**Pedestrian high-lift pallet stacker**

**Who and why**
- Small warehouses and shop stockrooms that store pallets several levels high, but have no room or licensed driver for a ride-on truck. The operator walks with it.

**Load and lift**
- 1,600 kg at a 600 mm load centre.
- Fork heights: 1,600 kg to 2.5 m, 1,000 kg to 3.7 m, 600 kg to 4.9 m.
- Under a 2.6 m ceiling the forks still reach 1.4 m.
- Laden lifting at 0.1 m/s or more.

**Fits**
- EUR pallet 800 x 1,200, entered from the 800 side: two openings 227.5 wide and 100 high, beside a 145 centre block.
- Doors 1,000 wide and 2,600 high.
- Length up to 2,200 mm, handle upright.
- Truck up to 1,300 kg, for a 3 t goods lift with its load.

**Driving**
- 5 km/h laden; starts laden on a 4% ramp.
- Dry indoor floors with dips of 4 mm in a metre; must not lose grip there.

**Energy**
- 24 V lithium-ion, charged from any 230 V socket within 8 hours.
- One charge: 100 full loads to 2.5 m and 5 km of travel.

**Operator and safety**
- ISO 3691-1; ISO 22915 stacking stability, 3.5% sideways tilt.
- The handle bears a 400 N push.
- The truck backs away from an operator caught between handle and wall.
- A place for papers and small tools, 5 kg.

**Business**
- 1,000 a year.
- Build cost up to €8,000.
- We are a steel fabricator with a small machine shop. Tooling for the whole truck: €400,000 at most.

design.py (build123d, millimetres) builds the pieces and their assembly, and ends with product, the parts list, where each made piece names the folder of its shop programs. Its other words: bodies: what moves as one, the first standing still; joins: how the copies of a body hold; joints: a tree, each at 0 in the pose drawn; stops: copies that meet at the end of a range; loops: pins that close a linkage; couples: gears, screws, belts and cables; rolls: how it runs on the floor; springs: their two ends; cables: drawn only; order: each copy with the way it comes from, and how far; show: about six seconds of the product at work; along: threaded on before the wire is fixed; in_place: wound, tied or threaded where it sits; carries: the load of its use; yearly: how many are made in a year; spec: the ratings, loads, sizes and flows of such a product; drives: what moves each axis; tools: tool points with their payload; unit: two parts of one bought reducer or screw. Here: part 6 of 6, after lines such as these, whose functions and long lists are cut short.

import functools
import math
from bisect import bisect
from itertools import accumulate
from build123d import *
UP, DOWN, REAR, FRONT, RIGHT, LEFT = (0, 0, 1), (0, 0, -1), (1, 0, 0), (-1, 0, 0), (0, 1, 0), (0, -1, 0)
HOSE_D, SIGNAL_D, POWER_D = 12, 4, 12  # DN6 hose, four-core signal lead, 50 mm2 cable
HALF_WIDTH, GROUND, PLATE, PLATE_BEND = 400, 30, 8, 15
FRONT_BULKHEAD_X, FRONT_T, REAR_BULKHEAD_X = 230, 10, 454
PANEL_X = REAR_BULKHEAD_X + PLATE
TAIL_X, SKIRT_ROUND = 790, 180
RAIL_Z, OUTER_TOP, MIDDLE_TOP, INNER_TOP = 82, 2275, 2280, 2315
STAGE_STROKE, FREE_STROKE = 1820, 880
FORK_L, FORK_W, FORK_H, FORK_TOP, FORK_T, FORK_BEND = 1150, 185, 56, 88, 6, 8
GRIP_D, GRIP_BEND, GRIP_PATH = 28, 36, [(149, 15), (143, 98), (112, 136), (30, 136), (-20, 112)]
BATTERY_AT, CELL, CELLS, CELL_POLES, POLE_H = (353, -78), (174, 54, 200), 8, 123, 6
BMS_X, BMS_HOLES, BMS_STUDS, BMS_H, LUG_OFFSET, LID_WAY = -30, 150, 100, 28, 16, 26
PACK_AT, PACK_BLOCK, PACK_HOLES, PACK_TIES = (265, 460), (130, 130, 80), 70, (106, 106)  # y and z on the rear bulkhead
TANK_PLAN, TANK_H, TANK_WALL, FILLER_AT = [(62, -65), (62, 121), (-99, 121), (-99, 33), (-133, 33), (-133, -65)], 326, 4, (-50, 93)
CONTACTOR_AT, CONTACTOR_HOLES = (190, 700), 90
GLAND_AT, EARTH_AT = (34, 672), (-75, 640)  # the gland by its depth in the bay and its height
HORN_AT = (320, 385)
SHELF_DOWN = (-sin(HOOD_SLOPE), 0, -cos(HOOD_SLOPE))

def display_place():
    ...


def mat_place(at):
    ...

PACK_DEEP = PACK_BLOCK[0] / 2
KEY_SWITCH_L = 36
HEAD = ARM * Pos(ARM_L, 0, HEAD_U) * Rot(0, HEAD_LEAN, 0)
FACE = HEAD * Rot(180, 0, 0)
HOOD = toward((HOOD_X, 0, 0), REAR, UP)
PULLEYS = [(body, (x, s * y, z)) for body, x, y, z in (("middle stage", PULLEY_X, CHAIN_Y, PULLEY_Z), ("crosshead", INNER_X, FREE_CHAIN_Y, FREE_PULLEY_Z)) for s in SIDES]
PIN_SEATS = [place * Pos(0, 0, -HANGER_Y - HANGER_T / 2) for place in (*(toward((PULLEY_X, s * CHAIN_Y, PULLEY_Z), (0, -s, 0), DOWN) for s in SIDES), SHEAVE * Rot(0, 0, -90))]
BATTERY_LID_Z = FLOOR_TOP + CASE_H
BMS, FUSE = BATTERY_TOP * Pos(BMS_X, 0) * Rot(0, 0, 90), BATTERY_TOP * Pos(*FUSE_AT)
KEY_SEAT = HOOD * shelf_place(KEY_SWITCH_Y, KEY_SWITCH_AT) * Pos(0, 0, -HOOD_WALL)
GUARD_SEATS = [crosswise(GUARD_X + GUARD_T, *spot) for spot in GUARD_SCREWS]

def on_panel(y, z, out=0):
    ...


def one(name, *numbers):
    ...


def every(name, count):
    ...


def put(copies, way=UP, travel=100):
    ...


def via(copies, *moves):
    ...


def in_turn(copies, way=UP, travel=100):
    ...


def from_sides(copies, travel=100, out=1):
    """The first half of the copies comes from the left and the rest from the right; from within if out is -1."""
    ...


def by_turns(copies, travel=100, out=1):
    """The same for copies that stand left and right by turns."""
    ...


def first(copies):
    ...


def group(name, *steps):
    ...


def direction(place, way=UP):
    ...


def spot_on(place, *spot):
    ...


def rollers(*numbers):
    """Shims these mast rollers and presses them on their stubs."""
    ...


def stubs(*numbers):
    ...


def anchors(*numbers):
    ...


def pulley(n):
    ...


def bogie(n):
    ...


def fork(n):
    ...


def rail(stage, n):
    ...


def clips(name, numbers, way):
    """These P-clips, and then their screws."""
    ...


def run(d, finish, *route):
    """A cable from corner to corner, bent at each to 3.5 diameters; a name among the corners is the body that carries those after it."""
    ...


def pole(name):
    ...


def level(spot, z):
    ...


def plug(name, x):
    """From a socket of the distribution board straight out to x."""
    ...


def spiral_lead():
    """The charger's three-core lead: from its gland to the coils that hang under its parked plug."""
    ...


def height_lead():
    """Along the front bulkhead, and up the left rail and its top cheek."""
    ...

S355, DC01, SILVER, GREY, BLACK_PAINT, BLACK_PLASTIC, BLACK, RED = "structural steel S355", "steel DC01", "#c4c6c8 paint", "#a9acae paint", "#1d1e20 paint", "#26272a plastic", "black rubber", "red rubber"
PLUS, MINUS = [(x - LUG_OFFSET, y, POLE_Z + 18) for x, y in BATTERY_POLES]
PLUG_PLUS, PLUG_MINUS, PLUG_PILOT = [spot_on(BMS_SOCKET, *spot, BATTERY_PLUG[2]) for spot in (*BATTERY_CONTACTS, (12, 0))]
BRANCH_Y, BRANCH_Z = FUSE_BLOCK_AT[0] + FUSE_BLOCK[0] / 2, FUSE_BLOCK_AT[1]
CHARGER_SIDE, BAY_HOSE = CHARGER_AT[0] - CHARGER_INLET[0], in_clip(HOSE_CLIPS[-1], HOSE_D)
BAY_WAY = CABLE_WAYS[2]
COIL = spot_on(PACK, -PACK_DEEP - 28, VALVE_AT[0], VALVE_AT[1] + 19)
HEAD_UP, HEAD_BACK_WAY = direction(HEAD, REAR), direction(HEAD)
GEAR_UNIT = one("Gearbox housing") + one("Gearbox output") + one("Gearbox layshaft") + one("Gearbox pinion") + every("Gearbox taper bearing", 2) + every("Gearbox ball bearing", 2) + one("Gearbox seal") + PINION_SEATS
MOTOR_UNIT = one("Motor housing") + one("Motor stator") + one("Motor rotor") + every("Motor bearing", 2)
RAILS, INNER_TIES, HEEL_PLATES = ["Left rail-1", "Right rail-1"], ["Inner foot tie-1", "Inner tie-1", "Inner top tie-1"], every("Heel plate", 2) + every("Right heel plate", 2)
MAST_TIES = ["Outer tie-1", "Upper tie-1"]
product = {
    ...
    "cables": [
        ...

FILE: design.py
        run(5, BLACK, spot_on(KEY_SEAT, 0, 7, 8 - KEY_SWITCH_L), (490, 232, 816), (515, 236, 760), *plug("key", 515)[::-1]),
        run(5, BLACK, *plug("controller", 505), level(plug("controller", 505)[1], 560), level(pole("plug"), 560), pole("plug")),
        run(3, BLACK, *plug("horn", 500), (500, plug("horn", 0)[0][1], 480), (PANEL_X + 14, HORN_AT[0] - 34, 430), (PANEL_X + 14, HORN_AT[0] - 34, HORN_AT[1] + 26)),
        run(3, BLACK, *plug("contactor", 512), (512, CONTACTOR_AT[0] + 25, 620), (PANEL_X + 30, CONTACTOR_AT[0] + 15, 640), (PANEL_X + 30, CONTACTOR_AT[0] + 15, CONTACTOR_AT[1] - 38)),
        run(3, BLACK, *plug("bay", 490), (490, BAY_WAY[0] + 20, BAY_WAY[1]), (430, BAY_WAY[0] + 20, BAY_WAY[1]), (430, 385, 700), (REAR_BULKHEAD_X - PACK_DEEP, 388, PACK_AT[1]), (REAR_BULKHEAD_X - PACK_DEEP, PACK_AT[0] + 110, PACK_AT[1])),
        run(3, BLACK, *plug("bay", 500), (500, BAY_WAY[0] - 10, BAY_WAY[1] - 8), (COIL[0], BAY_WAY[0] - 10, BAY_WAY[1] - 8), level(COIL, 690), COIL),
        run(SIGNAL_D, BLACK, *plug("bay", 506), (506, BAY_WAY[0], BAY_WAY[1] + 2), (PLUG_PILOT[0], BAY_WAY[0], BAY_WAY[1] + 2), level(PLUG_PILOT, 700), PLUG_PILOT),
        height_lead(),
        run(6, RED, (PANEL_X + 22, BRANCH_Y, BRANCH_Z + 5), (PANEL_X + 22, BAY_WAY[0] - 10, BRANCH_Z), (430, BAY_WAY[0] - 10, BRANCH_Z), (430, -40, BRANCH_Z), (430, -80, 720), (430, CHARGER_SIDE, 720)),
        run(3, BLACK, *plug("charger", 512), (512, BAY_WAY[0] + 8, BAY_WAY[1] + 14), (410, BAY_WAY[0] + 8, BAY_WAY[1] + 14), (410, -40, BAY_WAY[1] + 14), (410, -80, 720), (410, CHARGER_SIDE, 720)),
        run(6, BLACK, (430, CHARGER_SIDE, 616), (430, pole("B-")[1] + 8, 616), (520, pole("B-")[1] + 8, 616), level(pole("B-"), 560), pole("B-")),
        run(SIGNAL_D, BLACK, spot_on(BMS, 10 - BMS_HOLES / 2, -30, 16), (BATTERY_AT[0], PLUS[1] + 40, BATTERY_LID_Z + 19), (PLUS[0], PLUS[1] + 8, BATTERY_LID_Z + 19), (PLUS[0], PLUS[1] + 8, PLUS[2])),
        run(3, "green and yellow plastic", (436, CHARGER_SIDE, 692), (436, -30, 692), (PANEL_X + 16, -30, 692), (PANEL_X + 16, EARTH_AT[0], 692), spot_on(on_panel(*EARTH_AT), 0, 32, 3.5), spot_on(on_panel(*EARTH_AT), 0, 17, 3.5)),
        spiral_lead(),
    ],
    "order": [
        *first(every("Leg core", 2)), *by_turns(every("Leg side", 4), 30), *put(one("Leg tie")), *put(one("Rear bulkhead"), REAR), *put(one("Front bulkhead")), *put(one("Bay floor"), UP, 800), *from_sides(every("Side wall", 2), 30),
        *group("deck", first(one("Deck")), put(every("Steering stop", 2), UP, 30), put(["Castor pedestal-1", *every("Castor lug", 2)], DOWN, 30), put(one("Skirt"), DOWN, 320)),
        *group("shelf", first(one("Shelf bracket")), put(every("Shelf nut", 2), SHELF_DOWN, 10), put(one("Loom bracket"), REAR, 20)),
        *put(["@deck"], REAR), *put(every("Cover tab", 4), UP, 20), *put(every("Cover post", 2), REAR, 60), *put(["@shelf"], REAR, 60), *put(one("Lead grommet"), -Vector(SHELF_DOWN), 15),
        *put(every("Hose grommet", 4), REAR, 20), *clips("Hose clip", (4, 5), REAR), *clips("Lead clip", [6], REAR), *put(every("Cable grommet", 3), REAR, 20), *put(every("Battery dowel", 2), UP, 750),
        *from_sides(every("Wall plug", 2), 20), *from_sides(every("Pillar screw", 2), 20),
        *from_sides(every("Lashing washer", 2), 10), *from_sides(every("Lashing bolt", 2), 30), *from_sides(every("Lashing nut", 2), 20, -1),
        *from_sides(every("Bogie stop", 2), 150), *bogie(1), *bogie(2), *[step for n in (1, 2) for step in via([f"@bogie {n}"], (-30, 0, 0), (0, 0, 100))], *by_turns(every("Bogie pivot", 4), 35), *put(every("Pivot screw", 4), UP, 30),

        *group("fixed frame", first(RAILS), stubs(1, 2), put(every("Outer pad", 4), REAR, 20), put(MAST_TIES, REAR, 20), put(every("Top cheek", 2), REAR, 20), put(one("Anchor tie"), UP, 40), put(one("Top tie"), DOWN),
               from_sides(every("Cylinder foot", 2), 20), rollers(1, 2)),
        *rail("Middle", 1), *rail("Middle", 2), *rail("Inner", 1), *rail("Inner", 2),
        *group("middle frame", first(["@Middle rail 1"]), put(["@Middle rail 2"], RIGHT), stubs(3, 4, 5, 6), put(every("Middle pad", 6), REAR, 20), put(every("Middle tie", 3), REAR, 20),
               put(one("Stage stop", 3, 4), FRONT, 20), rollers(3, 4, 5, 6)),
        *group("inner frame", first(["@Inner rail 1"]), put(["@Inner rail 2"], RIGHT), stubs(7, 8), put(one("Foot beam"), DOWN, 40), put([*INNER_TIES, *every("Inner lug", 2)], REAR, 20), put(one("Cylinder collar"), UP, 30),
               put(every("Stage stop", 2), REAR, 20), rollers(7, 8), anchors(3, 4, 5, 6), put(one("Hose elbow"), REAR, 35), put(one("Union nut", 3), FRONT, 25)),
        *fork(1), *fork(2),
        *group("carriage", first(one("Carriage plate")), put([*every("Carriage cheek", 2), *every("Carriage lug", 2), *every("Carriage stud", 2)], REAR, 20), stubs(9, 10, 11, 12), in_turn(["@fork 1", "@fork 2"], FRONT, 20), put(HEEL_PLATES),
               put(every("Backrest slat", 3), UP, 20), put(one("Backrest hoop"), UP, 20), rollers(9, 10, 11, 12), anchors(7, 8)),
        *[step for n in range(1, len(PULLEYS) + 1) for step in pulley(n)],
        *group("mast head", first(one("Head plate")), put(one("Head bar"), DOWN, 20), put(every("Head foot", 2), DOWN, 20), in_turn(every("Pulley hanger", 4) + every("Sheave hanger", 2), DOWN),
               from_sides(every("Chain keeper", 2), 65), put(one("Wire eye"), DOWN, 20), in_turn(["@pulley 1", "@pulley 2", "Hose sheave-1"], DOWN, 130),
               *[put(one("Pulley pin", n), -direction(seat), 70) + put(one("Circlip", n), direction(seat), 8) for n, seat in enumerate(PIN_SEATS, 1)]),
        *group("crosshead", first(one("Crosshead")), put(one("Crosshead axle"), RIGHT, 150), from_sides(["@pulley 3", "@pulley 4"], 45), from_sides(one("Circlip", 4, 5), 8),
               put(one("Chain guard"), UP, 40), put(every("Chain guard screw", 2), UP, 20)),
        *[step for n in (1, 2) for step in group(f"cylinder {n}", first(one("Main barrel", n) + one("Main plunger", n)), put(one("Barrel clamp", 2 * n - 1, 2 * n), DOWN, 1600))],
        *group("union", first(one("Hose union")), put(one("Union nut"), UP, 30)),
        *group("mast", first(["@fixed frame"]), anchors(1, 2), put(["@union"], UP, 50), put(one("Union nut", 2), DOWN, 25), put(one("Height encoder"), UP, 20), put(every("Height screw", 2), UP, 15),
               put(["@middle frame"], DOWN, 2250), put(["@inner frame"], DOWN, 2300), put(["@carriage"], UP, 2300),
               put(["Free barrel-1", "Free plunger-1"], UP, 2250), put(one("Barrel screw"), DOWN, 50), put(["@crosshead"], UP, 1250), put(one("Carriage stop"), UP, 100), put(every("Stop screw", 4), FRONT, 30),
               put(["@cylinder 1", "@cylinder 2"], UP, 50), put(every("Cylinder nut", 2), DOWN, 30), from_sides(every("Cylinder strap", 2), 70), from_sides(every("Strap screw", 8), 15),
               put(["@mast head"], UP, 220), put(every("Head washer", 4), REAR, 10), put(every("Head screw", 4), REAR, 40), put(every("Plunger screw", 2), UP, 50),
               from_sides(every("Shield post", 4), 15), from_sides(every("Cylinder shield", 2), 70), from_sides(every("Shield screw", 4), 15), clips("Hose clip", (1, 2, 3), RIGHT), clips("Lead clip", range(1, 6), LEFT)),
        *via(["@mast"], (-5, 0, 0), (0, 0, 800)), *[step for name in ("Mast washer", "Mast bolt") for step in via(every(name, 4), (260, 0, 0), (0, 0, -200)) + put(one(name, 5, 6, 7, 8), REAR, 300)],
        *via(one("Wall plug", 3, 4, 5, 6), (30, 0, 0), (0, 0, -200)), *put(every("Mast stay", 2), UP, 200), *from_sides(every("Stay screw", 2)),

        # the stop bolt draws the seat up against the spring; the pins then go in free of load
        *put(one("Castor bush"), REAR, 15), *put(one("Castor bush", 2), FRONT, 15), *in_turn(["Castor spring-1", "Castor seat-1"], DOWN, 300),
        *group("castor bolt", first(one("Castor bolt")), in_turn(["Castor washer-1", "Castor spacer-1"], UP, 85)), *put(["@castor bolt"], DOWN, 260),
        *put(one("Castor pin"), FRONT, 50), *put(one("Castor pin", 2), REAR, 50),
        *put(one("Castor shim"), DOWN, 190), *put(["Castor plate-1", "Castor fork-1", "Castor wheel-1"], DOWN, 180), *put(every("Castor screw", 4), DOWN, 30),

        *group("gearbox", first(GEAR_UNIT), put(one("Drive wheel"), LEFT, 120), put(every("Wheel screw", 5), LEFT, 60), put(["Ball ring outer-1", "Ball ring inner-1"], UP, 80)),
        *put(["@gearbox"], DOWN, 380), *via(every("Deck screw", 8), (0, 0, 70), (350, 0, 0)), *put(one("Steering spacer"), UP, 50),
        *group("steering plate", first(one("Steering plate")), put(every("Hinge lug", 2), UP, 20), from_sides(every("Hinge bush", 2), 15), put(every("Sensor post", 2), LEFT, 10),
               put(["Gas spring rod-1", "Gas spring tube-1"], REAR, 60), put(one("Lower spring pin"), RIGHT, 45)),
        *put(["@steering plate"], UP, 30), *put(every("Ring screw", 6), UP, 90), *put(MOTOR_UNIT, UP, 60), *put(every("Motor screw", 4), UP, 25),
        *put(["Brake body-1", "Brake disc-1"]), *put(every("Brake screw", 3), UP, 75), *put(["Encoder case-1", "Encoder wheel-1"], UP, 30), *put(every("Encoder screw", 2), UP, 15), *put(every("Cap post", 3), UP, 500),
        *put(every("Loom post", 2), UP, 15), *put(one("Loom plate"), UP, 15), *put(every("Loom screw", 2), UP, 15), *put(one("Loom bush"), UP, 15), *put(one("Loom bush", 2), RIGHT, 15),

        *group("battery lid", first(one("Battery lid")), put(every("Manager nut", 2) + every("Fuse nut", 2), DOWN, 10), put(one("Cell pad"), DOWN, 20), put(every("Lid grommet", 2), UP, 15),
               put(["Battery manager-1", "Main fuse-1"], UP, 20), put(every("Manager screw", 2) + every("Fuse screw", 2), UP, 15)),
        *group("battery", first(one("Battery side")), put(one("Battery side", 2), REAR, 20), from_sides(every("Battery end", 2), 20), put(every("Case nut", 4) + every("Eye nut", 2), DOWN, 10),
               in_turn(["Case liner-1", *every("End pad", 2), *every("Side pad", 2), *(f"{name}-{n}" for n in range(1, CELLS) for name in ("Cell", "Cell separator")), f"Cell-{CELLS}"], UP, 240),
               put([*every("Cell link", CELLS - 1), *every("Cable lug", 2)], UP, 30),
               put(every("Pole screw", 2 * CELLS), UP, 30), put(["@battery lid"], UP, 40), put(every("Lid screw", 4) + every("Lifting eye", 2), UP, 15)),
        *group("power pack", first(one("Valve block")), put(one("Lowering valve"), FRONT, 30), put(one("Pressure sensor"), RIGHT, 15), put(one("Gear pump"), DOWN, 20), put(every("Pump screw", 2), DOWN, 105),
               put(one("Oil tank"), DOWN, TANK_H), put(one("Pump motor"), UP, 20), put(every("Tank screw", 4), UP, 105)),
        *put(["@battery"], UP, 750), *put(every("Battery screw", 4), UP, 750), *via(one("Battery plug"), (0, 0, 520), (500, 0, 0)), *via(["@power pack"], (-3, 0, 0), (0, 0, 280), (0, -50, 0), (0, 0, 470)), *put(every("Pack screw", 2), REAR, 30),
        *in_turn(["Earth washer-1", "Earth lug-1", "Earth screw-1"], REAR, 15), *group("charger", first(one("Charger")), put(one("Charger gland"), RIGHT, 12)),
        *put(["@charger"], UP, 400), *put(every("Charger screw", 4), REAR, 20),
        *put(["Controller-1", "Contactor-1", "Fuse block-1", "Horn-1", *every("Board post", 4)], REAR, 20),
        *put([*every("Controller screw", 4), *every("Contactor screw", 2), *one("Fuse screw", 3, 4), "Horn screw-1", "Distribution board-1"], REAR, 20),
        *put(every("Board screw", 4), REAR, 10), *put(one("Isolator"), SHELF_DOWN, 35), *put([*every("Isolator screw", 2), "Key switch-1"], -Vector(SHELF_DOWN), 45), *put(one("Key nut"), SHELF_DOWN, 35),

        *group("front shell", first(one("Front shell")), put(one("Display"), direction(FACE * display_place()), 15), put(one("Display nut"), -direction(FACE * display_place()), 10), put(one("Keypad"), HEAD_BACK_WAY, 50)),
        *group("spine", first(one("Head frame")), from_sides(every("Head rib", 2), 10)),
        *group("tiller", first(one("Tiller arm")), put(["@spine"], UP, 20), put(one("Neck grommet"), UP, 15), put(every("Frame screw", 2), UP, 15), put(["Control case-1", "Throttle shaft-1", "Belly plunger-1"], -HEAD_BACK_WAY, 20),
               put(every("Control screw", 2), HEAD_BACK_WAY, 15), put(every("Tiller board post", 4), -HEAD_BACK_WAY, 10), put(one("Tiller board"), -HEAD_BACK_WAY, 10), put(every("Tiller board screw", 4), -HEAD_BACK_WAY, 10),
               [{"put": ["Rear shell-1"], "from": list(HEAD_BACK_WAY), "travel": 60}], put(every("Shell screw", 2), HEAD_BACK_WAY, 30), put(["@front shell"], FRONT, 120), put(every("Grip screw", 4), HEAD_BACK_WAY, 30),
               from_sides(every("Throttle wing", 2)[::-1], 20), put(one("Belly button"), HEAD_UP, 30)),
        *put(["@tiller"], UP, 335), *put(one("Hinge pin"), RIGHT, 70), *put(one("Hinge screw"), REAR, 25), *put(one("Tiller stop"), RIGHT, 70), *put(one("Upper spring pin"), RIGHT, 70),
        *group("angle sensor", first(one("Sensor bracket")), put(one("Angle sensor"), LEFT, 10), put(every("Sensor screw", 2), LEFT, 15)),
        *put(one("Sensor magnet"), LEFT, 15), *put(["@angle sensor"], LEFT, 10), *put(one("Sensor screw", 3, 4), LEFT, 15), {"put": one("Cable tie"), "in_place": "tied"},
        *via(one("Steering cap"), (0, 0, 360), (50, 0, 0), (0, 0, 160), (-135, 0, 0), (0, -400, 0)), *put(every("Cap sleeve", 3), UP, 500), *put(every("Cap screw", 3), UP, 500),
        *group("guard frame", first(every("Guard rail", 2)), put(one("Guard bar"), REAR, 20)),
        *put(["@guard frame"], REAR, 20), *via(one("Mast guard"), (100, 0, 0), (0, 0, 1500)), *put(every("Guard sleeve", len(GUARD_SEATS)), REAR, 20), *put(every("Guard screw", 6) + every("Guard bar screw", 4), REAR, 50),
        *group("motor cover", first(one("Motor cover")), put(one("Cover mat"), direction(HOOD * mat_place(0)), 10), put(every("Mat screw", 2), direction(HOOD * mat_place(0)), 20), put(every("Mat nut", 2), -direction(HOOD * mat_place(0)), 12)),
        *via(["@motor cover"], (0, 0, 285), (0, 900, 0)), *put(every("Shelf sleeve", 2), -Vector(SHELF_DOWN), 15), *put([*every("Shelf screw", 2), "Stop knob-1"], -Vector(SHELF_DOWN), 15),
        *put(every("Cover sleeve", 2), REAR, 20), *put(every("Cover screw", 2), REAR, 20),
        *group("holder", first(one("Document holder")), via(every("Holder nut", 2), (0, 0, 10), (-60, 0, 0))),
        *group("top cover", first(one("Top cover")), put(["@holder"], UP, 30), put(every("Holder screw", 2), DOWN, 20)),
        *put(["@top cover"]), *put(every("Top cover sleeve", 4), UP, 50), *put(every("Top cover screw", 4), UP, 50), *put(one("Mains plug"), -Vector(SHELF_DOWN), 45),
    ],
    "show": [
        {"move": {"tiller": 45}, "seconds": 0.7},
        {"move": {"throttle": 25, "drive wheel": -300}, "seconds": 1.3},
        {"move": {"throttle": 0, "free lift": FREE_STROKE}, "seconds": 1.3},
        {"move": {"main lift": 1100}, "seconds": 1.3},
        {"move": {"main lift": 0}, "seconds": 0.8},
        {"move": {"free lift": 0, "steering": 55}, "seconds": 1},
        {"move": {"steering": 0, "tiller": 0}, "seconds": 0.7},
    ],
    "spec": {"grams": 1_130_000, "size": [FORK_L + TAIL_X, 2 * HALF_WIDTH, INNER_TOP], "volts": 25.6, "watts": 4400,
             "loads": [{"on": "Rear shell-1", "newtons": 200, "way": list(FRONT), "at": list(spot_on(HEAD, 144, 80, GRIP_D / 2))}]},  # one hand's half of the operator's 400 N
}
